We rent out press feeders and transfer axes to factories, for a few weeks to a year at a time. They are moved often, hosed down and handled roughly, and we need a fan-cooled synchronous servo motor to drive them.

1. Quantity: 3,000 a year. We aim to pay no more than 1,200 euros each.
2. Output: 35.5 Nm held at standstill, 79.7 Nm peak, and 5.9 kW at 1,870 rpm. No holding brake.
3. Our drives run on 3 x 400 V and give 16 A continuously and 40 A peak. They read an absolute position within one turn, to 20 bits, and the winding's temperature over the same data line. They trip at 145 °C.
4. Machine face: 140 mm square, with a 130 H7 pilot bore 5 mm deep and four M10 threads on a 165 mm circle. Screws go in from the motor's side.
5. Our pulleys clamp on a plain shaft end, 32 k6 x 58 mm, with an M10 centre thread.
6. The belt pulls 1,500 N at the middle of the shaft end, and up to 60 N acts along the shaft. No bearing work for 10,000 hours at 1,870 rpm.
7. Room behind the machine face, cables not counted: 450 mm long, 175 mm wide, 90 mm below the shaft and 150 mm above it.
8. One fitter lifts it: 23 kg at most.
9. Shaft exit, electrics and connectors to IP65. A 12 mm test finger must not reach the fan through its guard.
10. Our cables end in an M40 power connector, an M17 signal connector and an EN 175301-803 form A plug for the fan's 230 V. Power and signal cables leave to the rear or to the front, changed on site without tools.
11. Fans get damaged. One must be replaceable at the customer's site in 10 minutes, with the motor on its machine and its sealed part closed.

**Design reasoning**

## What sets the size

The hardest case is 35.5 Nm at standstill: full current and no help from rotation, so the fan needs its own motor. The second is the belt, 1,500 N acting 29 mm in front of the flange face.

The mounting screws limit the diameter. Their centres lie 82.5 mm from the axis and a washer takes 10 mm, so 72.5 mm is left for core and wall at the corners. I take a 125 mm core in a body 140 mm across flats, with a channel at each corner. The channels admit the screws in front and carry air behind.

## Four choices

| Choice | Taken | Alternative, and why it loses |
|---|---|---|
| Fan position | Behind the motor | Beside or below: the brief leaves 87.5 − 70 = 17.5 mm and 20 mm; the fan is 54 mm deep |
| Stator core | Tooth star with a separate yoke ring | One-piece core wound by needle: a 3 mm needle lane takes about 24 of the 99 mm² in each coil side, so copper loss rises by a third |
| Housing | Extruded aluminium | Cast iron, same section: 0.86 dm³ x 4.5 kg/dm³ adds 3.9 kg, giving 24.7 kg. Die-cast aluminium: 1° of draft over 185 mm is 3.2 mm a side to bore away |
| Front bearing | 6207 | 6007, same bore: 5,800 h under the belt |

## Torque from a 125 mm core

Ten poles face twelve teeth. The magnets are 3.8 mm thick and the magnetic gap is 35.4 − 34.3 = 1.1 mm, so the field is about 1.3 x 3.8 / 4.9 = 1.0 T. Each phase has two parallel branches of two 86-turn coils, 172 turns in series.

- Flux per pole: 0.637 x 1.0 T x 22.2 mm x 116 mm = 1.64 mWb.
- Linkage: 172 x 0.933 x 1.64 mWb = 0.263 Wb.
- Torque at 14.1 A: 1.5 x 5 x 0.263 x 14.1 x √2 = 39 Nm cold. Hot magnets lose about a tenth, so 35.5 Nm takes about 14 A of the drive's 16 A.
- Voltage: 167 V per 1,000 rpm gives 312 V at 1,870 rpm. That leaves 88 V for the winding's own drop, so I add no turns.
- Peak: I estimate 80 Nm at 36.4 A after saturation, still to be tested.

Each coil holds 26 m of 0.95 mm wire, so a phase has 0.64 ohm. Loss at 140 °C is 3 x 14.1² x 0.64 x 1.47 = 560 W.

## Moving 560 W forward

The stator is shrunk into the housing, and epoxy carries heat from the end turns. A steel shroud round the rear half leaves about 40 cm² for air. With a 20 K rise, 560 W needs 23 l/s, or 5.8 m/s. The fan blows toward the flange, so it works in unheated air. It draws through a steel guard with 91 cm² of holes, where 23 l/s makes only 2.5 m/s.

The shroud starts 142.5 mm behind the flange face. That leaves 124 mm behind the flange for the mounting screws and their wrench.

## Belt, shaft and bearings

The bearing centres are 177 mm apart and the belt acts 51.5 mm ahead of the front one.

- Front load: 1,500 x (1 + 51.5/177) = 1,940 N. Rear load: 440 N.
- Front life: (25.5 / 1.94)³ = 2,270 million turns, about 20,000 h at 1,870 rpm.
- The shaft sees 18 MPa of bending and 9.5 MPa of torsion at the front bearing, and 14 and 12 MPa where the 32 mm end begins, low for C45: together they make about 25 MPa at most, and trebled for a sharp shoulder about 75 MPa, against about 250 MPa in fatigue.

The rear 6205 is fixed by a retainer plate and a circlip. The front outer ring floats under a 210 N wave spring, which exceeds the 60 N axial load, so the shaft does not rattle.

## Materials and processes at 3,000 a year

| Piece | Material | Process, and what it asks |
|---|---|---|
| Front flange, rear shield, encoder cover | Aluminium A380 | Die-cast; draft, even walls, 0.5 mm stock on the shields' machined faces |
| Housing | Aluminium 6063-T6 | Extruded, to keep the price down: its screw ports need no drilling. Bored from both ends |
| Stator, yoke and rotor laminations | Electrical steel M400-50A, 0.5 mm | Stamped from bonding strip |
| Tooth insulators | PPS-GF40 | Injection-moulded |
| Connection board | FR4, heavy copper | Etched |
| Shaft | Steel C45 | Turned, knurled, ground |
| Balance rings | Brass C360 | Turned |
| Bearing retainer | Steel S235 | Laser-cut, recessed, tapped |
| Shroud and floor | Steel DC01, 2 mm | Punched; the shroud folded. A separate floor strip lets the folding punch out |
| Fan carrier | Steel DC01, 2 mm | Laser-cut, folded |
| Fan guard | Steel DC01, 2 mm | Laser-cut, folded, corner seams welded |
| Fan casing | PA6-GF30 V0 | Injection-moulded, one slide |

Bought: magnets, wire, slot paper, bearings, seals, 20-bit encoder, swivelling sockets, potted 230 V fan and its plug.

## Leads and water

Three 2.5 mm² phase leads run from a keyed plug on the winding to the M40 socket, with a loop of slack for the swivel. The winding's PT1000 plugs into the encoder's board, so its reading shares the data line. The fan's cable runs through a hollow strut in its grille.

A lip seal closes the shaft exit. O-rings close both shield registers, the encoder cover and the socket bases. The screws that join the shields to the housing stand outside their O-rings.

The fan plug leans 30° from upright. Upright, it would stand behind the M40 mouth, in the cable's way; pointing sideways, it would reach 122 mm from the axis, past the 87.5 mm allowed.

## Assembly and service

1. Wind the coils on their insulators, slide them onto the teeth, and shrink on the yoke.
2. Add sensor and board, shrink the housing over the stator, and pot.
3. Fit the rear shield with its clamped bearing, then the rotor from the front, circlip, flange and shaft seal.
4. Fit sockets, encoder and cover.
5. Slide on the shroud, fasten its earth strap, close it with the fan, and screw the steel guard over the fan.

The fan, casing and plug base come off together: open the plug's lid, undo its centre screw, pull the plug, undo the steel guard's four screws from behind, draw it off its posts, and undo the fan's four screws, from behind too.

The guard's posts stand on the fan carrier. Screws in its sides would leave 87.5 − 83.6 = 3.9 mm beside their heads, too little for a driver. Drawn clear of the posts, the guard reaches 444 of the 450 mm allowed, and the fan 384 + 65.5 = 449.5 mm. Should the fan foul there, the posts unscrew with a 7 mm spanner.

## Check against the brief

| Target | Verdict |
|---|---|
| 35.5 Nm, 5.9 kW | Current fits by calculation; voltage under load, and heating with the steel guard on, to be tested |
| 79.7 Nm peak | To be tested; the estimate is only 80 Nm at 36.4 A, with 3.6 A in reserve |
| Position, temperature, 145 °C trip | Position and data line met: 20-bit encoder, PT1000 on its data line. Trip not shown: the PT1000 lies between phases U and V, and at standstill phase W can take two thirds of the loss. A sensor for W, or a limit per phase in the drive, must be worked out before release |
| Machine face and shaft end | Met: spigot 130 j6, 4 mm high in the 5 mm bore; 11 mm holes on 165 mm; shaft end 32 k6 x 58 mm with M10 |
| 1,500 N, 60 N, 10,000 h | Bearing fatigue life 20,000 h; grease life to be tested |
| Room | Met with the sockets facing rear or front: 395 long, 160 wide, 80 below, 133 above. Missed while the M40 socket is being turned: it swings out to 93.4 mm beside the shaft, against 87.5. Before release the socket must move 7 mm toward the middle, which brings the swing to 93.4 − 7 = 86.4 mm; its clearance to the M17 socket and plug, the shield's ribs behind both sockets' screws and the way of the phase leads then have to be worked out |
| 23 kg | Met by estimate: 20.8 kg |
| IP65 | To be tested |
| 12 mm finger | Met: gaps under 10 mm in the grille, and 9 mm at most in the steel guard outside it, which has yet to pass a knock test |
| Connectors, rear or front | Both sockets turn through 180°; the M40 one needs up to 18 Nm, or 18 / 0.071 = 250 N at its mouth, so a hinge with less friction must be found, and turning it by hand is to be tested |
| Fan swap in 10 minutes | The motor stays mounted and its sealed part closed. To be timed in the room allowed, steel guard included; the fan clears the guard's posts with only 0.5 mm to spare behind it |
| 1,200 euros | Not costed, which has to be done before release; served by the extruded screw ports and by a shroud made without its own press tool |

Weak spots, open wherever a change, a sum or a test is still named:

- The housing's shrink fit can fall to 0.01 mm at rated heat. That would hold about 190 Nm, but leaves out the flattening of the surfaces, which can use up so small a fit; the yoke's oversize must be worked out anew with it.
- Boring the housing from both ends leaves about 0.02 mm of run-out. The hot housing has at least 0.06 mm a side to spare when it goes over the core.
- The winding's connector is rated for 150 °C, only 5 K above the trip, and the connection board needs an FR4 grade that stands as much. A connector for more heat and the board's grade have yet to be chosen.
- Neither socket can face sideways across the other.
- The plastic grille stands 37 mm behind the steel shroud. Bare, it would take the knocks, and a broken one would leave the turning blades and the 230 V cable within reach until it is replaced with the fan. So an earthed steel guard covers the casing's back and sides; with the shroud's longer end it adds 0.8 kg. Before release it must pass a knock test, fan plug included: a blow that tears off the plug's base would still open a notch 33 mm wide.

The model doesn't have the M40 socket's move yet: the socket still stands where it swings out to 93.4 mm.

design.py (build123d, millimetres) builds the pieces and their assembly, and ends with product, the parts list, where each made piece names the folder of its shop programs. Its other words: bodies: what moves as one, the first standing still; joins: how the copies of a body hold; joints: a tree, each at 0 in the pose drawn; holds_by: the pair that keeps a setting, or hand, or load; flexible: thin and springy; stops: copies that meet at the end of a range; cables: drawn only; order: each copy with the way it comes from, and how far; show: about six seconds of the product at work; stands: false if it is held, hung or bolted down; mounted: what a wall, door or bench holds; in_place: wound, tied or threaded where it sits; yearly: how many are made in a year; spec: the ratings, loads, sizes and flows of such a product; drives: what moves each axis; tools: tool points with their payload; tolerances: datums, sizes and fits that matter, by piece. Part 1 of 3:

FILE: design.py
"""Fan-cooled synchronous servo motor: 140 mm flange, ten poles, 35.5 Nm at standstill, no brake."""

import math
from functools import cache

from build123d import *

# Pieces on the motor's axis have z pointing rearward, y up and x to the near side. A name that ends in _AT is a depth behind the flange face.

AXIS_HEIGHT = 80  # over the underside of the fan's steel guard
STOCK = 0.5  # on the machined faces of the die castings
DRAFT = 1
CORE_DRAFT = 3
LEAD_IN = 0.5
CLEAR = {3: 3.4, 4: 4.5, 5: 5.5}
PITCH = {3: 0.5, 4: 0.7, 5: 0.8, 10: 1.5}

FRAME = 140
FLANGE_T = 18
FLANGE_CORNER = 12
SPIGOT_D, SPIGOT_H = 130, 4
SPIGOT_LIMITS = (-0.011, 0.014)  # j6
MOUNT_PCD, MOUNT_D = 165, 11
TIE_R = 67.5
FRONT_TIES = [quarter + a for quarter in range(0, 360, 90) for a in (30, 60)]
REAR_TIES = [30, 150, 210, 330]
TIE_BORE_D, TIE_SEAT_AT = 10, 6
SEAL_D, SEAL_W, SEAL_AT = 47, 7, 1
LIP_D = 40
SPRING_AT = 11
FRONT_HUB_R, FRONT_HUB_END_AT = 41, 33
POCKET_INNER_R, POCKET_OUTER_R, POCKET_STEP_AT, POCKET_FLOOR_AT, RIB_T = 28.5, 62, 6.5, 14.5, 3.5
CORNER_POCKET_R, CORNER_POCKET_W, CORNER_POCKET_ARC = 12.7, 7.5, 128
RIM_POCKET, RIM_PIN, RIM_POCKET_FLOOR_AT = [(65.7, 12, 4), (63.9, 23.3, 6.5)], (65, 37.5, 4.4), 8

# Register and O-ring, alike on both shields
REGISTER_D, REGISTER_L, REGISTER_PLAY, REGISTER_INNER_R = 126, 9, 0.04, 57.5
RING_BORE, RING_CORD = 122, 2
GROOVE_D, GROOVE_W, GROOVE_FROM = 122.8, 2.65, 3
RING_LEAD_D, RING_LEAD_L = 127.8, 2.5  # a 20 degree mouth in the housing, for a ring that measures 127 at most

# Housing: a quarter of its section as (x, y, corner radius)
HOUSING_END_AT = 203
HOUSING_L = HOUSING_END_AT - FLANGE_T
HOUSING_QUARTER = [(FRAME / 2, 28.5, 5), (66.7, 44.3, 2), (46, 49, 2.5), (42.3, FRAME / 2, 2)]
HOUSING_RAW_D, HOUSING_STOP_D, HOUSING_BORE_D = 122, 124, 125
PORT_D, PORT_TAP_L = 4.2, 16
LAND_D, LAND_L, LAND_RUN_OUT = 160, 50, (2, 8)  # four corners under the shroud are turned true to the bore, as the datum for its other half

# Stator
STACK_AT, LAMINATION_T, LAMINATIONS = 50, 0.5, 232
STACK_L = LAMINATIONS * LAMINATION_T
STACK_END_AT = STACK_AT + STACK_L
STATOR_SHRINK, YOKE_LIMITS = 0.18, (0.14, 0.25)  # over the housing's bore, which outgrows the core by 0.11 at rated heat
STATOR_BORE_D = 70.8
TEETH, TOOTH_W, TOOTH_TIP, TOOTH_ROOT, SLOT_CORNER = 12, 11, 37, 55.5, 0.3
HALF_PITCH = 180 / TEETH
BRIDGE_W, BRIDGE_T = 4, 0.75  # the bridges saturate; with them the winding gives 167 V at 1000 rpm
TOOTH_KEY, STAR_PRESS, YOKE_BLEND = 1.2, 0.05, 25
LINER_T, LINER_FLAP = 0.25, 2.5
SADDLE_H, SADDLE_R, INSULATOR_WALL, INNER_CHEEK, OUTER_CHEEK, GATE_STUB = 5, 2, 1.2, (15, 10), (20, 14.5), 0.3
FLANK_PLAY, END_PLAY, YOKE_PLAY, COIL_GAP = 0.1, 0.3, 0.3, 0.6  # of a wrapped coil; two liners lie in the gap between neighbours
SADDLE_W, LINER_PROUD, LINER_BACK = TOOTH_W + 2 * FLANK_PLAY, END_PLAY + SADDLE_H - SADDLE_R, TOOTH_ROOT - YOKE_PLAY - INSULATOR_WALL
COIL_WINDOW, COIL_SPAN = SADDLE_W + 2 * LINER_T, (TOOTH_TIP + 2 * LINER_T, LINER_BACK - LINER_T)
WIRE_D, COIL_TAILS = 0.95, [(52, -4), (52, 4)]
BOARD_AT = STACK_END_AT + END_PLAY + OUTER_CHEEK[1]
BOARD_T, BOARD_D, BOARD_BORE_D, TAIL_HOLE_D = 2, 122, 74, 1.2
HEADER, HEADER_R, HEADER_ANGLE, HEADER_PITCH, HEADER_PIN_D, HEADER_HOLE_D = (9, 20.4, 26), 43, 105, 6.35, 1.8, 2
WINDING_PLUG, WINDING_PLUG_NOSE, LEAD_D, CRIMP_L = (6.5, 18, 24), 12, 2.9, 8  # it passes the bush of the power socket
SENSOR_D, SENSOR_L, SENSOR_R, SENSOR_ANGLE = 3, 10, 39, 75  # between a coil of phase U and one of phase V
SENSOR_LEAD_D, SENSOR_BEND, SENSOR_HOLE_D, SENSOR_PLUG, SENSOR_PLUG_GRIP = 2, 6.5, 3, (4.4, 7, 3), 0.05
POTTING_AT, POTTING_END_AT, POTTING_BORE_D = 34, 186, 71

# Shaft and rotor
SHAFT_D, SHAFT_L = 32, 58
SHAFT_OVER, SHAFT_LIMITS = 0.01, (0.002, 0.018)  # k6
CENTRE_TAP_L, CENTRE_DRILL_L = 22, 28
FRONT_BEARING, FRONT_BEARING_AT = (35, 72, 17), 14  # 6207
REAR_BEARING, REAR_BEARING_AT = (25, 52, 15), 192  # 6205
BEARING_PRESS, BEARING_FLOAT = 0.012, 0.02
FRONT_SEAT_LIMITS, REAR_SEAT_LIMITS, FLOAT_LIMITS = (0.002, 0.018), (0.002, 0.015), (0, 0.03)  # k6 on the shaft, H7 in the flange
COLLAR_D, CORE_SEAT_D, CORE_PRESS, NECK_D = 42, 38, 0.04, 31  # the core's seat is knurled
COLLAR_AT = FRONT_BEARING_AT + FRONT_BEARING[2]
BALANCE_D, BALANCE_T, BALANCE_BORES, BALANCE_PRESS = 66, 4, (40, 36), 0.08  # brass outgrows the shaft by 0.04 at rated heat
CORE_SEAT_AT, CORE_SEAT_END_AT = STACK_AT - BALANCE_T, STACK_END_AT + BALANCE_T + 2
KEY_W, KEY_DEPTH, KEY_PLAY = 6, 2.5, 0.1
CLIP_AT = REAR_BEARING_AT + REAR_BEARING[2]
CLIP_T, CLIP_GROOVE_D, CLIP_GROOVE_W = 1.2, 23.9, 1.3  # DIN 471
STUB_AT, STUB_END_AT, STUB_D, STUB_PLAY, STUB_TAP_L, STUB_DRILL_L = 212, 226, 10, 0.02, 11, 14
POLES, MAGNET_ROWS, MAGNET_W, CORE_FLAT, CORE_RIB_H, MAGNET_R, BAND_T = 10, 4, 17.4, 30.5, 1, 34.3, 0.3
MAGNET_PITCH, MAGNET_L = STACK_L / MAGNET_ROWS, 28.8  # +-0.1, so a row has 0.4 to spare at least
RETAINER_D, RETAINER_T, RETAINER_R, RETAINER_ANGLES = 69, 5, 30.5, (90, 210, 330)
SHOULDER_D, RETAINER_NIP = 44, 0.2  # the retainer stays clear of the hub, so that it clamps the ring
PILOT_D, PILOT_L, PILOT_CHAMFER = REAR_BEARING[1] + 0.1, 1.8, 0.3  # the retainer's recess centres it on the ring

# Rear shield, from its joint face
PLATE_T, WEB_T, REAR_HUB_R, LOBE_R = 8, 4.5, 30.5, 4.5
BOX_L, BOX_HALF, BOX_BOTTOM, BOX_WALL, BOX_TOP_WALL = 48, 41.2, -44, 4.2, 4.5
HUB_FACE = REAR_BEARING_AT - HOUSING_END_AT + PILOT_L + RETAINER_NIP
COVER_SCREW_X, COVER_SCREW_YS = 44.5, {1: (-28, 36), -1: (-22, 36)}  # outside the gasket; one is offset, so the cover fits one way only
COVER_SCREWS = [(side * COVER_SCREW_X, y) for side, heights in COVER_SCREW_YS.items() for y in heights]
COVER_BOSS, COVER_TAP_L = 4.6, 9
RELIEF, RELIEF_DEPTH = (80, 68), 2
WINDOW = (13, 25, 3)  # round the winding's header
GROMMET_R, GROMMET_D, GROMMET_BORE_D, GROMMET_LIP = 46.5, 14, 10, 1.5
BUSH_L, BUSH_WALL, BUSH_FLANGE = 6.5, 1, 1.5
POST_X, POST_D, POST_TOP, POST_TAP_L = 27, 8, 16, 7
EARTH_XY, EARTH_BOSS_D, EARTH_TOP = (27, 29), 8.5, 14
BOND_XY, BOND_TOP, BOND_TAP_L = (50, 14), 16, 8  # the shroud's earth strap
SIDE_SCREW_AT, SIDE_TAP_L = 207, 8.2
SIDE_SCREW_ANGLES = (0, 180, 270)

# Encoder cover and gasket
COVER_AT, MOTOR_END_AT = HOUSING_END_AT + BOX_L, 263
GASKET_BORE, GASKET_CORD, GASKET_GROOVE_W, GASKET_GROOVE_H = 112, 2.5, 3.3, 1.85  # the cover seats when the cord is squeezed by a quarter
COVER_SIDE, GASKET_SIDE = [(42.2, -45, 8), (42.2, FRAME / 2, 3.5)], [(38.8, -41.6, 7), (38.8, 67, 7)]
COVER_T, COVER_WALL, DOME, DOME_Y = 4.5, 2.5, (58, 96, 14), 13
RAMP_FROM, RAMP_DROP, RAMP_X, RAMP_W = 1.5, 3.2, 12, 3  # two ribs and the top edge lift the end of the shroud's slot as it slides on

# Encoder
ENCODER_AT = HOUSING_END_AT + POST_TOP
ENCODER_D, ENCODER_L, ENCODER_HUB_D, ENCODER_FLOOR_T, MOUNT_T, ENCODER_BOARD_T = 38, 21, 15, 3, 0.3, 1.6
ENCODER_PLUG, ENCODER_PLUG_Y, SENSOR_PLUG_XY = (14, 6, 5), 13, (-4, 15.5)

# Angled sockets: x points to the mouth and z up from the motor's top
SWIVEL_AT = 224
POWER_X, POWER_BASE, POWER_BASE_T, POWER_PITCH, POWER_COLLAR_H = -20, 40, 5.5, 32, 22
POWER_NECK_R, POWER_WAY_D, POWER_AXIS, POWER_TOP, POWER_BODY_END, POWER_MOUTH = 14, 22, 41, 60.3, 54, 71
POWER_HEAD = [(-14, 0), (-10, 11), (3, 17), (15, 13.9)]  # half its plan
POWER_BARREL = [(4, (31, 19.2, 19, 2)), (15, (30, 19.2, 20, 4)), (24, (37, 19.2, 21.2, 10)), (32, (41, 19.3, 21.2, 16)), (45, (39.4, 19.7, 19.7, 19.6))]  # x: width, above and below the mouth's axis, upper corners
POWER_FLARE = [(44, 19.4), (48.5, 20.1), (52.8, 22)]
POWER_LUG_END, POWER_LUG_FOOT, POWER_LID_SCREW = -19.5, 38, (28.3, 16, 48.5)
POWER_SHELL = (38, 16)
POWER_INSERT, POWER_PINS = (22, 56, 26), [(5, 5), (-5, 5), (-5, -5), (5, -5)]
POWER_SIGNAL_PINS = [(10, 0), (0, 10), (-10, 0), (0, -10)]
SIGNAL_X, SIGNAL_BASE, SIGNAL_BASE_T, SIGNAL_PITCH, SIGNAL_COLLAR_H = 22, 28, 5, 22.6, 7.7
SIGNAL_NECK_R, SIGNAL_WAY_D, SIGNAL_AXIS, SIGNAL_TOP, SIGNAL_BODY_END, SIGNAL_MOUTH = 8, 12, 18.2, 32, 26, 36.5
SIGNAL_BARREL = [(0, (22.6, 14.5, 10.3, 2)), (11, (22, 12.8, 10.3, 6.5)), (22.7, (21, 10.5, 10.3, 10.3))]
SIGNAL_HEAD_R, SIGNAL_RIM_R, SIGNAL_RIB = 11.4, 9, (-7, 8.3)
SIGNAL_SEAM = [(-13, 33.5), (3, 16.7), (3, 11.5), (6, 9), (13, 9), (13, 0), (-13, 0)]
SIGNAL_SHELL = (20, 7)
SIGNAL_INSERT, SIGNAL_PIN_R, SIGNAL_PINS = (13, 28, 12), 4, 8
SLEEVE_T, SOCKET_RING_CORD, POWER_RING_BORE, SIGNAL_RING_BORE = 1, 1.5, 32, 20
POWER_TAP_L, POWER_DRILL_L, SIGNAL_TAP_L, SIGNAL_DRILL_L = 7.6, 8.6, 5.8, 6.6

# Shroud and fan unit
SHROUD_AT, SHROUD_END_AT, SHROUD_HALF, SHROUD_TOP, SHROUD_BOTTOM, SHROUD_BEVEL, SHEET_T = 142.5, 347, 77.5, 72.5, 77.5, 23, 2
SHROUD_L = SHROUD_END_AT - SHROUD_AT
BEND_R = 1.5  # the creases are rounded
FLOOR_W, SEAM_GAP = 60, 0.1  # the floor strip leaves the brake's punch a way out
SLOT_HALF, SLOT_END_AT, SLOT_LEAD = 41, 245.5, 5
DIMPLE_D, DIMPLE_H = 32, SHROUD_HALF - SHEET_T - FRAME / 2
DIMPLE_FLOOR_D = DIMPLE_D - 2 * DIMPLE_H
STUD_AT = 262.5
STUD_R = (SHROUD_HALF - SHROUD_BEVEL + SHROUD_TOP) / math.sqrt(2)
FAN_Y = (SHROUD_TOP - SHROUD_BOTTOM) / 2
CARRIER_AT, CARRIER_TAB, CARRIER_BORE_D, CARRIER_GAP, CLINCH_D = 322, 16, 128, 0.5, 5.4
FAN_SEAT_AT, FAN_L, FAN_FOOT_D, FAN_FOOT_T, FAN_PCD, FAN_TAP_L = 377, 54, 62, 10, 42, 8  # the fan's motor hangs from the grille's hub
FAN_D, FAN_HUB_D, FAN_BLADES, BLADES_AT = 130, 58, 7, 340
FAN_AT = FAN_SEAT_AT - FAN_L
FAN_CABLE_D, FAN_CABLE_AT, BOND_D = 5, 372, 1.9
CASING_AT = CARRIER_AT + SHEET_T
CASING_D, CASING_WALL, CASING_RIM_AT, GUARD_AT = 140, 2.5, 368.8, 384
EAR_T, EAR_W, EAR_PITCH, CUP_D = 3, 13, 114, 13
GRILLE_RIM_R, GRILLE_RINGS, GRILLE_CAP_R, GRILLE_BAR, SPOKES = 66.5, [(58.4, 373.5), (48, 378)], 36.5, 2.2, 4
GRILLE_FOOT_AT, GRILLE_SLOPE = 361.5, 0.45
HOOD_STEP, HOOD_ARC = 0.6, 84
DUCT_W, DUCT_WALL, DUCT_END_AT = 8, 2, 380
PLUG_ANGLE, PLUG_AT = 60, 366
PAD_R, PAD_FOOT_R, PAD_W, PAD_AT, PAD_END_AT, PAD_CORNER, PAD_T = 73, 65, 48.5, 341.3, 383.5, 5, 3
PAD_HOLE_D, PAD_SEAT_D, PAD_SEAT_L, PAD_RECESS, PAD_RECESS_AT = 7, 10, 1.5, (23, 7, 2.5), 361.5
PLUG_BASE, PLUG_BASE_H, PLUG, PLUG_H, PLUG_LID_T = 30, 20, 28.5, 29.5, 1.8  # EN 175301-803 form A
PLUG_PITCH, PLUG_PILOT_D, PLUG_FLOOR_T, PLUG_ROOM, PLUG_ROOM_Y, PLUG_SCREW_SEAT, PLUG_TAP_L = 22, 2.3, 3.2, (12, 18, 12), 1.5, 24, 7
PLUG_GASKET_T, PLUG_GASKET_GAP, PLUG_GASKET = 1.5, 1.2, 26
GLAND_D, GLAND_H, GLAND_END_AT = 19, 20, 395.3
CAGE_AT, CAGE_END_AT, CAGE_PLAY, CAGE_NOTCH = 337, 391.5, 0.5, (33, 46)  # the steel guard over the fan's casing
CAGE_POST, CAGE_POST_L, CAGE_STUD_L, CAGE_TAP_L, CAGE_HOLE, CAGE_PITCH = (63, 46), 65, 8, 10, 9, 12  # its posts stand on the fan's carrier, so that its screws are undone from behind
PAD_NOTCH = (18, 12, 7)  # in the shroud's end, under the guard: x, width and length
WASHER_D, WASHER_T, LOCK_WASHER_D, LOCK_WASHER_T, LUG_T, LUG_L = 12, 1, 8, 0.5, 0.8, 16
LABEL, LABEL_AT = (40, 70, 0.2), 80  # on the far side


def polar(radius, angle):
    return radius * math.cos(math.radians(angle)), radius * math.sin(math.radians(angle))


def swung(point, angle):
    """The point (x, y, ...) turned about the origin."""
    c, s = polar(1, angle)
    return point[0] * c - point[1] * s, point[0] * s + point[1] * c, *point[2:]


def slope(length, angle):
    return length * math.tan(math.radians(angle))


def mirrored(points):
    return [(-p[0], *p[1:]) for p in reversed(points)]


def both_sides(near):
    return [*near, *mirrored(near)]


def all_round(quarter):
    """A whole outline from its first quarter."""
    half = both_sides(quarter)
    return [*half, *[(-p[0], -p[1], *p[2:]) for p in half]]


def outline(points, plane=Plane.XY):
    """A sketch through corners (x, y) or (x, y, radius)."""
    area = sum(a[0] * b[1] - a[1] * b[0] for a, b in zip(points, [*points[1:], points[0]]))
    with BuildSketch(plane) as sketch:
        Polygon(*[p[:2] for p in (points if area > 0 else points[::-1])], align=None)
        for x, y, radius in (p for p in points if len(p) > 2):
            fillet(sketch.vertices().sort_by_distance((x, y, 0))[0], radius)
    return sketch.sketch


def half_section(*points):
    """A sketch of (radius, z) corners, to revolve about z."""
    return outline(points, Plane.XZ)


def square(pitch):
    return all_round([(pitch / 2, pitch / 2)])


BASE = (Align.CENTER, Align.CENTER, Align.MIN)
TOP = (Align.CENTER, Align.CENTER, Align.MAX)
MOUNT_HOLES = [polar(MOUNT_PCD / 2, a) for a in range(45, 360, 90)]
FRONT_TIE_HOLES = [polar(TIE_R, a) for a in FRONT_TIES]
REAR_TIE_HOLES = [polar(TIE_R, a) for a in REAR_TIES]
RETAINER_HOLES = [polar(RETAINER_R, a) for a in RETAINER_ANGLES]
CAGE_POSTS = all_round([CAGE_POST])
POSTS = [(POST_X, 0), (-POST_X, 0)]
GROMMET_XY = polar(GROMMET_R, SENSOR_ANGLE)
SWIVEL = SWIVEL_AT - HOUSING_END_AT
POWER_HOLES = [(POWER_X + x, SWIVEL + z) for x, z in square(POWER_PITCH)]
SIGNAL_HOLES = [(SIGNAL_X + x, SWIVEL + z) for x, z in square(SIGNAL_PITCH)]
TOOTH_ANGLES = [k * 360 / TEETH for k in range(TEETH)]
POLE_ANGLES = [k * 360 / POLES for k in range(POLES)]


def register_stock(face, way):
    """The register as cast, standing on the cast face toward way."""
    outer, inner = REGISTER_D / 2 + STOCK, REGISTER_INNER_R
    points = [(inner - 2, -1), (outer + 1.2, -1), (outer + 1.2, 0), (outer + 0.2, 0, 0.6), (outer, REGISTER_L), (inner + 0.3, REGISTER_L), (inner, 0, 1), (inner - 2, 0)]
    return half_section(*[(p[0], face + way * p[1], *p[2:]) for p in points])


def register_cut(face, way):
    """What the lathe takes off a shield's joint face and register, with the O-ring's groove."""
    r, end = (REGISTER_D - REGISTER_PLAY) / 2, REGISTER_L
    points = [(FRAME, 0), (r, 0), (r, GROOVE_FROM), (GROOVE_D / 2, GROOVE_FROM), (GROOVE_D / 2, GROOVE_FROM + GROOVE_W), (r, GROOVE_FROM + GROOVE_W),
              (r, end - LEAD_IN), (r - LEAD_IN, end), (REGISTER_INNER_R - 3, end), (REGISTER_INNER_R - 3, end + 2), (FRAME, end + 2)]
    return half_section(*[(x, face + way * z) for x, z in points])


def blind_hole(d, tap_depth, drill_depth):
    """Half of a tapped hole that runs from z = 0 toward -z, with its tap drill's point."""
    core = (d - PITCH[d]) / 2
    return half_section((0, 1), (d / 2, 1), (d / 2, -tap_depth), (core, -tap_depth), (core, -drill_depth), (0, -drill_depth - slope(core, 20)))


@cache
def tapped(d, tap_depth, drill_depth=None):
    with BuildPart() as hole:
        revolve(blind_hole(d, tap_depth, drill_depth or tap_depth + 3 * PITCH[d]), Axis.Z)
    return hole.part


# ---- Shields, housing and cover


def rim_pocket_mouths():
    """A teardrop and a round pocket beside each of the flange's screws, under the housing's end."""
    (x0, y0, small), (x1, y1, large), (x2, y2, pin) = *RIM_POCKET, RIM_PIN
    with BuildSketch(Plane.XY.offset(FLANGE_T + STOCK)) as mouths, PolarLocations(0, 4):
        for way in (1, -1):
            add(outline([(x0 - small / 2, way * (y0 - small / 2), small / 2 - 0.3), (x0 + small / 2, way * (y0 - small / 2), small / 2 - 0.3),
                         (x1 + large / 2, way * (y1 + large / 2), large / 2 - 0.3), (x1 - large / 2, way * (y1 + large / 2), large / 2 - 0.8)]))
            with Locations((x2, way * y2)):
                Circle(pin / 2)
    return mouths.sketch


@cache
def front_flange_casting():
    rear, front = FLANGE_T + STOCK, -SPIGOT_H - STOCK
    seal, seat, hub_end = SEAL_D / 2 - STOCK, FRONT_BEARING[1] / 2 - STOCK, FRONT_HUB_END_AT + STOCK
    with BuildPart() as casting:
        with BuildSketch(Plane.XY.offset(rear)):
            RectangleRounded(FRAME, FRAME, FLANGE_CORNER)
        extrude(amount=-rear - STOCK, taper=0.8)  # draft
        revolve(half_section((0, 0), (SPIGOT_D / 2 + 1.6, 0), (SPIGOT_D / 2 + 1.6, -STOCK), (SPIGOT_D / 2 + 0.65, -STOCK, 0.6), (SPIGOT_D / 2 + 0.4, front), (0, front)), Axis.Z)
        revolve(register_stock(rear, 1), Axis.Z)
        revolve(half_section((0, rear - 1), (FRONT_HUB_R + 3, rear - 1), (FRONT_HUB_R + 3, rear), (FRONT_HUB_R + 0.6, rear, 1.5), (FRONT_HUB_R, hub_end), (0, hub_end)), Axis.Z)
        revolve(half_section((0, front), (seal + 0.2, front), (seal - 0.5, SEAL_AT + SEAL_W - STOCK, 1), (LIP_D / 2 - STOCK, SEAL_AT + SEAL_W - STOCK), (LIP_D / 2 - 0.8, SPRING_AT + STOCK),
                             (seat - 0.6, SPRING_AT + STOCK, 1), (seat + 0.2, hub_end), (0, hub_end)), Axis.Z, mode=Mode.SUBTRACT)
        # Pockets in the spigot, with a rib to each screw
        with BuildPart(mode=Mode.SUBTRACT) as pockets:
            revolve(half_section((POCKET_INNER_R, front), (POCKET_OUTER_R, front), (POCKET_OUTER_R - 0.8, POCKET_FLOOR_AT, 1.5), (FRONT_HUB_R - 0.5, POCKET_FLOOR_AT, 1.5),
                                 (FRONT_HUB_R - 1, POCKET_STEP_AT, 3), (POCKET_INNER_R + 0.6, POCKET_STEP_AT, 1.5)), Axis.Z)
            with BuildSketch(Plane.XY.offset(front)):
                for angle in FRONT_TIES:
                    with PolarLocations((POCKET_INNER_R + POCKET_OUTER_R) / 2, 1, angle):
                        Rectangle(POCKET_OUTER_R - POCKET_INNER_R + 4, RIB_T - 0.5)
            extrude(amount=POCKET_FLOOR_AT - front, taper=-2, mode=Mode.SUBTRACT)
            fillet(pockets.edges(Select.NEW).filter_by_position(Axis.Z, front + 0.1, rear), 0.8)
            with Locations(*[(x, y, front) for x, y in FRONT_TIE_HOLES]):
                Cone(TIE_BORE_D / 2 + 2.5, TIE_BORE_D / 2 + 3.2, POCKET_FLOOR_AT - front + 1, align=BASE, mode=Mode.SUBTRACT)
        # Pockets round the mounting holes and in the rim
        with BuildPart(mode=Mode.SUBTRACT) as corners:
            with BuildSketch(Plane.XY.offset(-STOCK)), PolarLocations(MOUNT_PCD / 2, 4, 45):
                SlotArc(Edge.make_circle(CORNER_POCKET_R, start_angle=180 - CORNER_POCKET_ARC / 2, end_angle=180 + CORNER_POCKET_ARC / 2), CORNER_POCKET_W)
            extrude(amount=POCKET_FLOOR_AT + STOCK, taper=CORE_DRAFT)
            fillet(corners.edges().group_by(Axis.Z)[-1], 1)
        with BuildPart(mode=Mode.SUBTRACT) as rim:
            extrude(rim_pocket_mouths(), RIM_POCKET_FLOOR_AT - rear, taper=2.5)
            fillet(rim.edges().group_by(Axis.Z)[0], 0.8)
        # Cored holes; the seats of the eight screws notch the spigot
        with BuildPart(mode=Mode.SUBTRACT) as seats:
            with Locations(*[(x, y, front) for x, y in FRONT_TIE_HOLES]):
                Cone(TIE_BORE_D / 2 + 0.25, TIE_BORE_D / 2 - 0.25, TIE_SEAT_AT - front, align=BASE)
            fillet(seats.edges().group_by(Axis.Z)[-1], 0.5)
        with Locations(*[(x, y, TIE_SEAT_AT) for x, y in FRONT_TIE_HOLES]):
            Cone(CLEAR[5] / 2 - 0.2, CLEAR[5] / 2 - 0.8, rear - TIE_SEAT_AT, align=BASE, mode=Mode.SUBTRACT)
        with Locations(*[(x, y, -STOCK) for x, y in MOUNT_HOLES]):
            Cone(MOUNT_D / 2 - 0.2, MOUNT_D / 2 - 0.95, rear + STOCK, align=BASE, mode=Mode.SUBTRACT)
    return casting.part


def make_front_flange():
    seal, seat, spigot = SEAL_D / 2, (FRONT_BEARING[1] + BEARING_FLOAT) / 2, SPIGOT_D / 2
    with BuildPart() as flange:
        add(front_flange_casting())
        revolve(register_cut(FLANGE_T, 1), Axis.Z, mode=Mode.SUBTRACT)
        # Mounting face, spigot, seal bore and bearing seat
        revolve(half_section((FRAME, 0), (spigot, 0), (spigot, LEAD_IN - SPIGOT_H), (spigot - LEAD_IN, -SPIGOT_H), (seal + LEAD_IN, -SPIGOT_H), (seal, LEAD_IN - SPIGOT_H),
                             (seal, SEAL_AT + SEAL_W), (LIP_D / 2, SEAL_AT + SEAL_W), (LIP_D / 2, SPRING_AT), (seat, SPRING_AT), (seat, FRONT_HUB_END_AT - 1), (seat + 1, FRONT_HUB_END_AT),
                             (FRONT_HUB_R + 2, FRONT_HUB_END_AT), (FRONT_HUB_R + 2, FRONT_HUB_END_AT + 2), (0, FRONT_HUB_END_AT + 2), (0, -SPIGOT_H - 2), (FRAME, -SPIGOT_H - 2)), Axis.Z, mode=Mode.SUBTRACT)
        with Locations(*MOUNT_HOLES):
            Hole(MOUNT_D / 2)
        with Locations(*FRONT_TIE_HOLES):
            Hole(CLEAR[5] / 2)
    return flange.part


def make_housing():
    register, stop, bore, shoulder = REGISTER_D / 2, HOUSING_STOP_D / 2, HOUSING_BORE_D / 2, STACK_AT - FLANGE_T
    depth, end = REGISTER_L + 1, HOUSING_L
    with BuildPart() as housing:
        extrude(outline(all_round(HOUSING_QUARTER)), HOUSING_L)
        # A register at each end, and the stator's seat with its stop
        revolve(half_section((0, 0), (RING_LEAD_D / 2, 0), (register, RING_LEAD_L), (register, depth), (stop, depth + 1), (stop, shoulder), (bore, shoulder), (bore, end - depth - 1),
                             (register, end - depth), (register, end - RING_LEAD_L), (RING_LEAD_D / 2, end), (0, end)), Axis.Z, mode=Mode.SUBTRACT)
        land, (rise, run) = LAND_D / 2, LAND_RUN_OUT
        revolve(half_section((land, end), (land, end - LAND_L), (land + rise, end - LAND_L - run), (land + rise, end)), Axis.Z, mode=Mode.SUBTRACT)
        with Locations(*FRONT_TIE_HOLES):
            Hole(PORT_D / 2)
            Cylinder(5 / 2, PORT_TAP_L, align=BASE, mode=Mode.SUBTRACT)
        with Locations(*[(x, y, end) for x, y in REAR_TIE_HOLES]):
            Cylinder(5 / 2, PORT_TAP_L, align=TOP, mode=Mode.SUBTRACT)
    return housing.part


def bossed_block(side, start, end, draft):
    """The box or its cover from its two near corners, with a boss round each of the cover's screws."""
    with BuildPart() as block:
        extrude(outline(both_sides(side), Plane.XY.offset(start)), end - start, taper=draft)
        with BuildSketch(Plane.XY.offset(start)):
            for x, y in COVER_SCREWS:
                SlotCenterPoint((0.9 * x, y), (x, y), 2 * COVER_BOSS)
        extrude(amount=end - start, taper=draft)
        fillet(block.edges(Select.NEW).filter_by_position(Axis.Z, start + 0.1, end - 0.1), 1.5)
    return block.part


def encoder_room():
    """The mouth of the rear shield's box; a rib behind each row of the sockets' screws keeps their holes blind."""
    side, top = BOX_HALF - BOX_WALL, FRAME / 2 - BOX_TOP_WALL
    signal, power = FRAME / 2 - SIGNAL_DRILL_L - 0.9, FRAME / 2 - POWER_DRILL_L - 1.4
    near, inner = SIGNAL_X + SIGNAL_PITCH / 2 - 2.5, SIGNAL_X - SIGNAL_PITCH / 2
    middle, far = POWER_X + POWER_PITCH / 2, POWER_X - POWER_PITCH / 2 + 3
    ribs = [(side, signal, 2), (near, signal, 1), (near, top, 1.8), (inner + 2.5, top, 1.8), (inner + 2.5, signal, 1), (inner - 2.5, signal, 1), (inner - 2.5, top, 1.8),
            (middle + 3, top, 2), (middle + 3, power, 2), (middle - 3, power, 2), (middle - 3, top, 2), (far, top, 2), (far, power, 1.8), (-side, power, 1.8)]
    return [(side, BOX_BOTTOM + BOX_WALL, 5), *ribs, (-side, BOX_BOTTOM + BOX_WALL, 5)]


def relief_mouth():
    """The joint face is relieved above the register, where the box's ribs meet the plate."""
    with BuildSketch(Plane.XY.offset(-STOCK)) as relief:
        Rectangle(*RELIEF, align=(Align.CENTER, Align.MIN))
        Circle(REGISTER_D / 2 + 1.5, mode=Mode.SUBTRACT)
        fillet(relief.vertices(), 1.2)
    return relief.sketch


@cache
def rear_shield_casting():
    top, mouth, hub, web = FRAME / 2 + 0.9, BOX_L + STOCK, HUB_FACE - STOCK, PLATE_T - WEB_T
    seat, floor = REAR_BEARING[1] / 2 - STOCK, CLIP_AT - HOUSING_END_AT - STOCK
    plate = [(x, top if y == FRAME / 2 else y, r) for x, y, r in all_round(HOUSING_QUARTER)]
    with BuildPart() as casting:
        extrude(outline(plate, Plane.XY.offset(-STOCK)), PLATE_T + STOCK, taper=DRAFT)
        add(bossed_block([(BOX_HALF, BOX_BOTTOM, 8), (BOX_HALF, top, 2.5)], -STOCK, mouth, 0.7))
        # A lead-in for the shroud on the top edge
        extrude(outline([(FRAME / 2 - 0.7, mouth), (top, mouth), (top, mouth - 5)], Plane.YZ), BOX_HALF, both=True, mode=Mode.SUBTRACT)
        with BuildPart(mode=Mode.SUBTRACT) as room:
            extrude(outline(encoder_room(), Plane.XY.offset(mouth)), PLATE_T - mouth, taper=1.3)
            fillet(room.edges().group_by(Axis.Z)[0], 0.8)
        revolve(register_stock(-STOCK, -1), Axis.Z)
        revolve(half_section((0, web), (REGISTER_INNER_R - 0.2, web, 2), (REGISTER_INNER_R + 0.4, -REGISTER_L - STOCK), (0, -REGISTER_L - STOCK)), Axis.Z, mode=Mode.SUBTRACT)
        with BuildPart(mode=Mode.SUBTRACT) as relief:
            extrude(relief_mouth(), RELIEF_DEPTH + STOCK, dir=(0, 0, 1), taper=8)
            fillet(relief.edges().group_by(Axis.Z)[-1], 0.6)
        # Bearing hub with a lobe for each retainer screw
        revolve(half_section((0, web), (REAR_HUB_R + 0.6, web), (REAR_HUB_R, hub), (0, hub)), Axis.Z)
        with Locations(*[(x, y, web) for x, y in RETAINER_HOLES]):
            Cone(LOBE_R - 0.3, LOBE_R + 0.3, web - hub, align=TOP)
        revolve(half_section((0, hub), (seat + 0.2, hub), (seat - 0.5, floor, 1), (SHOULDER_D / 2 - STOCK, floor), (SHOULDER_D / 2 - 0.8, PLATE_T), (0, PLATE_T)), Axis.Z, mode=Mode.SUBTRACT)
        # Posts for the encoder's spring mount, the two earth bosses, the header's window and the hole for the sensor's grommet
        with Locations(*[(x, y, PLATE_T) for x, y in POSTS]):
            Cone(POST_D / 2 + 0.5, POST_D / 2, POST_TOP - PLATE_T, align=BASE)
        for place, height in ((EARTH_XY, EARTH_TOP), (BOND_XY, BOND_TOP)):
            with Locations((*place, PLATE_T)):
                Cone(EARTH_BOSS_D / 2 + 0.5, EARTH_BOSS_D / 2, height - PLATE_T, align=BASE)
        with BuildSketch(Plane.XY.offset(web)), PolarLocations(HEADER_R, 1, HEADER_ANGLE):
            RectangleRounded(*WINDOW)
        extrude(amount=WEB_T, taper=CORE_DRAFT, mode=Mode.SUBTRACT)
        with Locations((*GROMMET_XY, web)):
            Cone(GROMMET_D / 2 + 0.2, GROMMET_D / 2 - 0.2, WEB_T, align=BASE, mode=Mode.SUBTRACT)
    return casting.part


def make_rear_shield():
    seat, floor, top = REAR_BEARING[1] / 2, CLIP_AT - HOUSING_END_AT, FRAME / 2
    with BuildPart() as shield:
        add(rear_shield_casting())
        revolve(register_cut(0, -1), Axis.Z, mode=Mode.SUBTRACT)
        revolve(half_section((0, HUB_FACE - 2), (RETAINER_R + 10, HUB_FACE - 2), (RETAINER_R + 10, HUB_FACE), (seat + LEAD_IN, HUB_FACE), (seat, HUB_FACE + LEAD_IN), (seat, floor),
                             (SHOULDER_D / 2, floor), (SHOULDER_D / 2, PLATE_T), (0, PLATE_T)), Axis.Z, mode=Mode.SUBTRACT)
        split(bisect_by=Plane.XY.offset(BOX_L), keep=Keep.BOTTOM)
        split(bisect_by=Plane.XZ.offset(-top), keep=Keep.TOP)
        with Locations(*REAR_TIE_HOLES):
            Hole(CLEAR[5] / 2)
        with Locations(*RETAINER_HOLES):
            Hole(CLEAR[4] / 2)
        with Locations(EARTH_XY):
            Hole(4 / 2)
        with Locations((*BOND_XY, BOND_TOP)):
            add(tapped(4, BOND_TAP_L), mode=Mode.SUBTRACT)
        with Locations(*[(x, y, BOX_L) for x, y in COVER_SCREWS]):
            add(tapped(4, COVER_TAP_L), mode=Mode.SUBTRACT)
        with Locations(*[(x, y, POST_TOP) for x, y in POSTS]):
            add(tapped(3, POST_TAP_L), mode=Mode.SUBTRACT)
        # Wire ways and screw holes of the two sockets
        for x, way, holes, hole in ((POWER_X, POWER_WAY_D, POWER_HOLES, (4, POWER_TAP_L, POWER_DRILL_L)), (SIGNAL_X, SIGNAL_WAY_D, SIGNAL_HOLES, (3, SIGNAL_TAP_L, SIGNAL_DRILL_L))):
            with Locations(Plane((x, top, SWIVEL), z_dir=(0, 1, 0))):
                Cylinder(way / 2, BOX_TOP_WALL + 4, align=TOP, mode=Mode.SUBTRACT)
                Cylinder(way / 2 + BUSH_FLANGE, BUSH_WALL, align=TOP, mode=Mode.SUBTRACT)
            with Locations(*[Plane((hole_x, top, z), z_dir=(0, 1, 0)) for hole_x, z in holes]):
                add(tapped(*hole), mode=Mode.SUBTRACT)
        with Locations(*[Plane((*polar(top, a), SIDE_SCREW_AT - HOUSING_END_AT), z_dir=(*polar(1, a), 0)) for a in SIDE_SCREW_ANGLES]):
            add(tapped(4, SIDE_TAP_L), mode=Mode.SUBTRACT)
    return shield.part


def gasket_path():
    return outline(both_sides(GASKET_SIDE)).face().outer_wire()


GASKET_SECTION = Plane((GASKET_SIDE[0][0], 0, 0), x_dir=(1, 0, 0), z_dir=(0, -1, 0))


@cache
def gasket_groove():
    half = GASKET_GROOVE_W / 2
    with BuildPart() as groove:
        sweep(outline(both_sides([(half + 0.15, 0), (half - 0.15, GASKET_GROOVE_H, 0.5)]), GASKET_SECTION), gasket_path())
    return groove.part


@cache
def make_encoder_cover():
    """Used as cast; z = 0 is its joint face."""
    height, top = MOTOR_END_AT - COVER_AT, FRAME / 2
    with BuildPart() as cover:
        add(bossed_block(COVER_SIDE, 0, COVER_T, CORE_DRAFT))
        with BuildSketch(Plane.XY.offset(COVER_T)), Locations((0, DOME_Y)):
            RectangleRounded(*DOME)
        extrude(amount=height - COVER_T, taper=5)
        fillet(cover.edges().group_by(Axis.Z)[-1], COVER_WALL + 1)
        fillet(cover.faces().filter_by(Plane.XY).sort_by(Axis.Z)[1].inner_wires()[0].edges(), 1)
        # The ramp for the shroud
        with BuildSketch(Plane.XY.offset(COVER_T)), Locations((RAMP_X, top - 0.5), (-RAMP_X, top - 0.5)):
            Rectangle(RAMP_W, 13, align=(Align.CENTER, Align.MAX))
        extrude(amount=height - COVER_T - 0.3, taper=CORE_DRAFT)
        extrude(outline([(top, RAMP_FROM), (top, height), (top - RAMP_DROP, height)], Plane.YZ), COVER_SCREW_X, both=True, mode=Mode.SUBTRACT)
        add(gasket_groove(), mode=Mode.SUBTRACT)
        with BuildSketch(), Locations((0, DOME_Y)):
            RectangleRounded(DOME[0] - 2 * COVER_WALL + 1, DOME[1] - 2 * COVER_WALL + 1, DOME[2] - COVER_WALL + 0.5)
        extrude(amount=height - COVER_WALL, taper=5, mode=Mode.SUBTRACT)
        fillet(cover.edges().filter_by_position(Axis.Z, height - COVER_WALL - 0.01, height - COVER_WALL + 0.01), 1.2)
        with Locations(*COVER_SCREWS):
            Cone(CLEAR[4] / 2, CLEAR[4] / 2 + 0.3, COVER_T, align=BASE, mode=Mode.SUBTRACT)
    return cover.part


def make_cover_gasket():
    """An O-ring as it lies in the cover's groove."""
    with BuildPart() as gasket:
        with BuildSketch(GASKET_SECTION):
            Circle(GASKET_CORD / 2)
        sweep(path=gasket_path())
    return gasket.part


def make_bearing_retainer():
    bore, pilot, floor = SHOULDER_D / 2, PILOT_D / 2, RETAINER_T - PILOT_L
    with BuildPart() as retainer:
        revolve(half_section((bore, 0), (RETAINER_D / 2, 0), (RETAINER_D / 2, RETAINER_T), (pilot + PILOT_CHAMFER, RETAINER_T), (pilot, RETAINER_T - PILOT_CHAMFER), (pilot, floor), (bore, floor)), Axis.Z)
        with Locations(*RETAINER_HOLES):
            Hole(4 / 2)
    return retainer.part


def make_lead_grommet():
    """It lines the way of the sensor's lead and passes its plug; z = 0 is the front of the shield's web."""
    bore, neck, lip = GROMMET_BORE_D / 2, GROMMET_D / 2, GROMMET_D / 2 + GROMMET_LIP
    with BuildPart() as grommet:
        revolve(half_section((bore, -GROMMET_LIP, 1), (neck, -GROMMET_LIP), (lip, 0), (neck, 0), (neck, WEB_T), (lip, WEB_T), (lip, WEB_T + GROMMET_LIP, 1), (bore, WEB_T + GROMMET_LIP, 1)), Axis.Z)
    return grommet.part


def make_cable_bush(way):
    """It lines a socket's wire way; z = 0 is the socket's seat."""
    bore, neck, flange = way / 2 - BUSH_WALL, way / 2 - 0.05, way / 2 + BUSH_FLANGE - 0.1
    with BuildPart() as bush:
        revolve(half_section((bore, 0, 0.5), (flange, 0), (flange, -BUSH_WALL), (neck, -BUSH_WALL), (neck, -BUSH_L, 0.3), (bore, -BUSH_L, 0.5)), Axis.Z)
    return bush.part


# ---- Stator


def tooth_key(press=0):
    """The wedge-shaped end of the tooth along x, and its notch in the yoke."""
    root, half = TOOTH_ROOT + press / 2, TOOTH_W / 2
    return [(root, -half, SLOT_CORNER), (root + TOOTH_KEY, TOOTH_KEY - half, SLOT_CORNER), (root + TOOTH_KEY, half - TOOTH_KEY, SLOT_CORNER), (root, half, SLOT_CORNER)]


def star_corners():
    """Twelve parallel teeth, open to the outside and joined by bridges at the bore."""
    shoulder = slope(TOOTH_TIP, HALF_PITCH) - BRIDGE_W / 2 / math.cos(math.radians(HALF_PITCH))
    side = [(TOOTH_TIP, TOOTH_W / 2, SLOT_CORNER), (TOOTH_TIP, shoulder, SLOT_CORNER), swung((STATOR_BORE_D / 2 + BRIDGE_T, -BRIDGE_W / 2, SLOT_CORNER), HALF_PITCH)]
    tooth = [*[(x, -y, r) for x, y, r in reversed(side)], *tooth_key(STAR_PRESS), *side]
    return [swung(p, a) for a in TOOTH_ANGLES for p in tooth]


def yoke_corners():
    return [swung(p, a) for a in TOOTH_ANGLES for p in (*tooth_key(), (TOOTH_ROOT, slope(TOOTH_ROOT, HALF_PITCH), YOKE_BLEND))]


def make_stator_lamination():
    """The tooth star: finished coils slide onto it from outside."""
    with BuildPart() as lamination:
        with BuildSketch() as star:
            Polygon(*[p[:2] for p in star_corners()], align=None)
            fillet(star.vertices(), SLOT_CORNER)
        extrude(amount=LAMINATION_T)
        Hole(STATOR_BORE_D / 2)
    return lamination.part


def make_yoke_lamination():
    """The ring that closes the slots over the coils."""
    with BuildPart() as lamination:
        Cylinder((HOUSING_BORE_D + STATOR_SHRINK) / 2, LAMINATION_T, align=BASE)
        extrude(outline(yoke_corners()), LAMINATION_T, mode=Mode.SUBTRACT)
    return lamination.part


def coil_build(x):
    """How thick a coil is wound at x along its tooth."""
    return slope(x, HALF_PITCH) - COIL_GAP / 2 - COIL_WINDOW / 2


def liner_corners():
    """The outside of the liner on a tooth's +y side; its first and last corner face the next coil."""
    skin = COIL_WINDOW / 2 + LINER_T / math.cos(math.radians(HALF_PITCH))
    return [(TOOTH_TIP, skin + coil_build(TOOTH_TIP)), (TOOTH_TIP, SADDLE_W / 2), (LINER_BACK, SADDLE_W / 2), (LINER_BACK, skin + coil_build(LINER_BACK))]


def coil_face(off=0):
    """The ends of a coil's face toward the next coil, or of a line so far off it."""
    dx, dy = polar(off, 90 + HALF_PITCH)
    return [(x + dx, COIL_WINDOW / 2 + coil_build(x) + dy) for x in COIL_SPAN]


def make_slot_liner():
    """Aramid paper wrapped right round one side of a coil and lapped on the tooth's tip; it runs on between the end turns. z = 0 is the stack's middle."""
    half = STACK_L / 2 + LINER_PROUD
    with BuildPart() as liner:
        extrude(outline([(*p, LINER_T) for p in liner_corners()]), half, both=True)
        extrude(outline([*[(x, COIL_WINDOW / 2) for x in reversed(COIL_SPAN)], *coil_face()]), half, both=True, mode=Mode.SUBTRACT)
        extrude(outline([*coil_face(), *reversed(coil_face(LINER_T))]), half + LINER_FLAP, both=True)
    return liner.part


CHEEKS = [(TOOTH_TIP - INSULATOR_WALL / 2, *INNER_CHEEK), (LINER_BACK + INSULATOR_WALL / 2, *OUTER_CHEEK)]


@cache
def make_tooth_insulator():
    """A saddle between two cheeks, wound into each end of a coil; the yoke passes over the outer cheek."""
    middle, length, half = (TOOTH_TIP + LINER_BACK) / 2, LINER_BACK - TOOTH_TIP, SADDLE_W / 2
    with BuildPart() as insulator:
        extrude(outline(both_sides([(half, 0), (half - slope(SADDLE_H, DRAFT), SADDLE_H, SADDLE_R)]), Plane.YZ.offset(middle)), length / 2 + 0.5, both=True)
        for x, width, height in CHEEKS:
            with BuildSketch(), Locations((x, 0)):
                Rectangle(INSULATOR_WALL, width)
            extrude(amount=height, taper=0.6)
        with BuildSketch(), Locations((middle, 0)):
            RectangleRounded(length - 0.4, SADDLE_W - 2 * INSULATOR_WALL - 0.2, 1)
        extrude(amount=SADDLE_H - INSULATOR_WALL - 0.2, taper=5, mode=Mode.SUBTRACT)
    return insulator.part


@cache
def coil_envelope():
    """A coil's outside: it widens toward the yoke as the slot does."""
    with BuildPart() as envelope:
        for x in COIL_SPAN:
            build = coil_build(x)
            with BuildSketch(Plane.YZ.offset(x)), Locations((0, STACK_L / 2)):
                RectangleRounded(COIL_WINDOW + 2 * build, STACK_L + 2 * (END_PLAY + SADDLE_H + build), SADDLE_R + build)
        loft(ruled=True)
        with Locations(*[(x, y, STACK_L + END_PLAY + SADDLE_H) for x, y in COIL_TAILS]):
            Cylinder(WIRE_D / 2, OUTER_CHEEK[1] - SADDLE_H + BOARD_T + 1, align=BASE)
    return envelope.part


def make_coil():
    """86 turns of 0.95 enamelled wire in layers, with both tails through the connection board; drawn as one block"""
    with BuildPart() as coil:
        add(coil_envelope())
        with BuildSketch(Plane.YZ), Locations((0, STACK_L / 2)):
            RectangleRounded(COIL_WINDOW, STACK_L + 2 * (END_PLAY + SADDLE_H), SADDLE_R)
        extrude(amount=TOOTH_ROOT, mode=Mode.SUBTRACT)
    return coil.part


def between_coils(radius):
    """The place (radius, z from the stack's front) at which the sensor touches the rear end turns of two neighbouring coils."""
    x, y = polar(radius, HALF_PITCH)
    reach = SADDLE_R + coil_build(x) + SENSOR_D / 2 / math.cos(math.radians(HALF_PITCH))
    return Vector(radius, STACK_L + LINER_PROUD + math.sqrt(reach ** 2 - (y - COIL_WINDOW / 2 + SADDLE_R) ** 2))


TAIL_HOLES = [[swung(tail, a) for tail in COIL_TAILS] for a in TOOTH_ANGLES]
HEADER_PINS = [(0, k * HEADER_PITCH) for k in (-1, 0, 1)]
HEADER_HOLES = [swung((HEADER_R, y), HEADER_ANGLE) for _, y in HEADER_PINS]
# The sensor lies in the middle plane of its slot; its lead bends rearward there
SENSOR_PLANE = Plane.XZ.rotated((0, 0, SENSOR_ANGLE))
SENSOR_TIP = between_coils(SENSOR_R)
SENSOR_WAY = (between_coils(SENSOR_R + SENSOR_L) - SENSOR_TIP).normalized()
SENSOR_END = SENSOR_TIP + SENSOR_WAY * SENSOR_L
SENSOR_RISER = SENSOR_END + Vector(1 - SENSOR_WAY.Y, SENSOR_WAY.X) * SENSOR_BEND
SENSOR_SEAT = SENSOR_PLANE.location * Plane(SENSOR_TIP, x_dir=(0, 0, 1), z_dir=SENSOR_WAY).location
SENSOR_XY = polar(SENSOR_RISER.X, SENSOR_ANGLE)

def make_connection_board():
    with BuildPart() as board:
        Cylinder(BOARD_D / 2, BOARD_T, align=BASE)
        Hole(BOARD_BORE_D / 2)
        for d, places in ((TAIL_HOLE_D, [hole for pair in TAIL_HOLES for hole in pair]), (HEADER_HOLE_D, HEADER_HOLES), (SENSOR_HOLE_D, [SENSOR_XY])):
            with Locations(*places):
                Hole(d / 2)
    return board.part


def winding_plug_section(play=0):
    """Two cut corners key the plug in its header."""
    x, y, key = WINDING_PLUG[0] / 2 + play, WINDING_PLUG[1] / 2 + play, 1.8
    return outline([(x, -y, 0.8), (x, y, 0.8), (key - x, y), (-x, y - key), (-x, key - y), (key - x, -y)])


def make_winding_header():
    """It stands on the connection board, with its foot in the potting, and ends in the rear shield's window."""
    with BuildPart() as header:
        Box(*HEADER, align=BASE)
        extrude(Pos(0, 0, HEADER[2]) * winding_plug_section(0.05), -WINDING_PLUG_NOSE, mode=Mode.SUBTRACT)
        chamfer(header.edges().group_by(Axis.Z)[-1], 0.4)
        with Locations(*HEADER_PINS):
            Cylinder(HEADER_PIN_D / 2, BOARD_T + 1, align=TOP)
            Cylinder(HEADER_PIN_D / 2, HEADER[2] - 3, align=BASE)
    return header.part


def make_winding_plug():
    """From its nose rearward; crimp contacts and latch are not drawn"""
    with BuildPart() as plug:
        extrude(winding_plug_section(), WINDING_PLUG[2])
        chamfer(plug.edges().group_by(Axis.Z)[0], LEAD_IN)
        with Locations(*HEADER_PINS):
            Cylinder(HEADER_PIN_D / 2, WINDING_PLUG_NOSE, align=BASE, mode=Mode.SUBTRACT)
            with Locations((0, 0, WINDING_PLUG[2])):
                Cylinder(LEAD_D / 2 + 0.1, CRIMP_L, align=TOP, mode=Mode.SUBTRACT)
    return plug.part


def make_temperature_sensor():
    """The element in its two sleeves."""
    with BuildPart() as sensor:
        Cylinder(SENSOR_D / 2, SENSOR_L, align=BASE)
        fillet(sensor.edges().sort_by(Axis.Z)[0], 1)
    return sensor.part


def make_sensor_plug():
    """Its keying ribs are not drawn"""
    with BuildPart() as plug:
        Box(*SENSOR_PLUG)
        chamfer(plug.edges().group_by(Axis.Y)[0], 0.3)
    return plug.part


def make_potting():
    """Epoxy, cast under vacuum round the coil ends and the board, with z = 0 at the stack's front. It fills the slots too, but is drawn only behind their bridges"""
    front, rear, board = POTTING_AT - STACK_AT, POTTING_END_AT - STACK_AT, BOARD_AT - STACK_AT
    bore = POTTING_BORE_D / 2
    with BuildPart() as potting:
        revolve(half_section((bore, front), (HOUSING_STOP_D / 2, front), (HOUSING_STOP_D / 2, 0), (bore, 0)), Axis.Z)
        revolve(half_section((bore, STACK_L), (HOUSING_BORE_D / 2, STACK_L), (HOUSING_BORE_D / 2, rear), (bore, rear)), Axis.Z)
        # Coils and cheeks
        with PolarLocations(0, TEETH):
            add(coil_envelope(), mode=Mode.SUBTRACT)
            for start, end, (width, height) in ((bore - 0.2, COIL_SPAN[0], INNER_CHEEK), (COIL_SPAN[1], LINER_BACK + INSULATOR_WALL, OUTER_CHEEK)):
                with Locations(((start + end) / 2, 0, STACK_L / 2)):
                    Box(end - start, width + 2 * GATE_STUB, STACK_L + 2 * (END_PLAY + height), mode=Mode.SUBTRACT)
        # The two liners of each slot, and their flaps
        for corners, proud in ((liner_corners(), LINER_PROUD), (coil_face(-LINER_T), LINER_PROUD + LINER_FLAP)):
            side = [swung(p, -HALF_PITCH) for p in corners]
            with BuildSketch(Plane.XY.offset(-proud)), PolarLocations(0, TEETH, HALF_PITCH):
                add(outline([*side, *[(x, -y) for x, y in reversed(side)]]))
            extrude(amount=STACK_L + 2 * proud, mode=Mode.SUBTRACT)
        with BuildSketch(Plane.XY.offset(-1)), PolarLocations(STATOR_BORE_D / 2 + BRIDGE_T, TEETH, HALF_PITCH):
            RectangleRounded(1.5, BRIDGE_W, SLOT_CORNER, align=(Align.MIN, Align.CENTER))
        extrude(amount=STACK_L + 2)
        # Board, header, sensor and its lead
        revolve(half_section((BOARD_BORE_D / 2, board), (BOARD_D / 2, board), (BOARD_D / 2, board + BOARD_T), (BOARD_BORE_D / 2, board + BOARD_T)), Axis.Z, mode=Mode.SUBTRACT)
        with Locations((0, 0, board + BOARD_T)), PolarLocations(HEADER_R, 1, HEADER_ANGLE):
            Box(*HEADER, align=BASE, mode=Mode.SUBTRACT)
            with Locations(*HEADER_PINS):
                Cylinder(HEADER_PIN_D / 2, BOARD_T + 1, align=TOP, mode=Mode.SUBTRACT)
        with Locations(SENSOR_SEAT):
            Cylinder(SENSOR_D / 2 + 0.03, SENSOR_L, align=BASE, mode=Mode.SUBTRACT)
        with BuildLine(mode=Mode.PRIVATE) as lead:
            TangentArc(SENSOR_END, SENSOR_RISER, tangent=SENSOR_WAY)
            Line(SENSOR_RISER, (SENSOR_RISER.X, rear))
        with BuildSketch(Plane.XY.offset(rear)), Locations(SENSOR_XY):
            Circle(SENSOR_LEAD_D / 2)
        sweep(path=SENSOR_PLANE * lead.wire(), mode=Mode.SUBTRACT)
    return potting.part


# ---- Rotor


def shaft_steps():
    """The shaft's outside from tip to stub, as (radius, z)."""
    end, front, collar, core = (SHAFT_D + SHAFT_OVER) / 2, (FRONT_BEARING[0] + BEARING_PRESS) / 2, COLLAR_D / 2, (CORE_SEAT_D + CORE_PRESS) / 2
    neck, rear, stub = NECK_D / 2, (REAR_BEARING[0] + BEARING_PRESS) / 2, (STUB_D - STUB_PLAY) / 2
    front_ring, rear_ring = [(bore + BALANCE_PRESS) / 2 for bore in BALANCE_BORES]
    return [(end - 1, -SHAFT_L), (end, 1 - SHAFT_L), (end, 0), (front - 0.5, 0), (front, 1.5), (front, COLLAR_AT), (collar - LEAD_IN, COLLAR_AT), (collar, COLLAR_AT + LEAD_IN),
            (collar, CORE_SEAT_AT), (front_ring, CORE_SEAT_AT), (front_ring, STACK_AT - LEAD_IN), (front_ring - LEAD_IN, STACK_AT), (core, STACK_AT), (core, STACK_END_AT - 1), (core - 0.3, STACK_END_AT),
            (rear_ring, STACK_END_AT), (rear_ring, CORE_SEAT_END_AT - 1.5), (rear_ring - 0.5, CORE_SEAT_END_AT), (neck, CORE_SEAT_END_AT), (neck, REAR_BEARING_AT - LEAD_IN),
            (neck - LEAD_IN, REAR_BEARING_AT), (rear, REAR_BEARING_AT), (rear, STUB_AT - 1.5), (rear - 0.5, STUB_AT), (stub, STUB_AT), (stub, STUB_END_AT - LEAD_IN), (stub - LEAD_IN, STUB_END_AT)]


def make_shaft():
    with BuildPart() as shaft:
        revolve(half_section((0, -SHAFT_L), *shaft_steps(), (0, STUB_END_AT)), Axis.Z)
        revolve(half_section((CLIP_GROOVE_D / 2, CLIP_AT), (NECK_D / 2, CLIP_AT), (NECK_D / 2, CLIP_AT + CLIP_GROOVE_W), (CLIP_GROOVE_D / 2, CLIP_AT + CLIP_GROOVE_W)), Axis.Z, mode=Mode.SUBTRACT)
        with Locations(Plane((0, 0, -SHAFT_L), z_dir=(0, 0, -1))):
            add(tapped(10, CENTRE_TAP_L, CENTRE_DRILL_L), mode=Mode.SUBTRACT)
            Cone(0, 6, 6, align=TOP, mode=Mode.SUBTRACT)
        with Locations((0, 0, STUB_END_AT)):
            add(tapped(4, STUB_TAP_L, STUB_DRILL_L), mode=Mode.SUBTRACT)
            Cone(0, 2.5, 2.5, align=TOP, mode=Mode.SUBTRACT)
        # The keyway that clocks the laminations
        start, end = STACK_AT - KEY_W / 2, CORE_SEAT_END_AT + KEY_W / 2
        with BuildSketch(Plane.YZ.offset(CORE_SEAT_D / 2 - KEY_DEPTH)), Locations((0, (start + end) / 2)):
            SlotOverall(end - start, KEY_W, rotation=90)
        extrude(amount=KEY_DEPTH + 2, mode=Mode.SUBTRACT)
    return shaft.part


def rotor_corners():
    """Ten flats for the magnets, with a rib between each two."""
    edge = MAGNET_W / 2 + 0.05
    flat = [(CORE_FLAT + CORE_RIB_H, -edge, 0.3), (CORE_FLAT, -edge), (CORE_FLAT, edge), (CORE_FLAT + CORE_RIB_H, edge, 0.3)]
    return [swung(p, a) for a in POLE_ANGLES for p in flat]


def rotor_tab():
    tip, half = CORE_SEAT_D / 2 - KEY_DEPTH + 0.3, (KEY_W - KEY_PLAY) / 2
    return [(CORE_SEAT_D / 2 + 1, half), (tip, half, 0.5), (tip, -half, 0.5), (CORE_SEAT_D / 2 + 1, -half)]
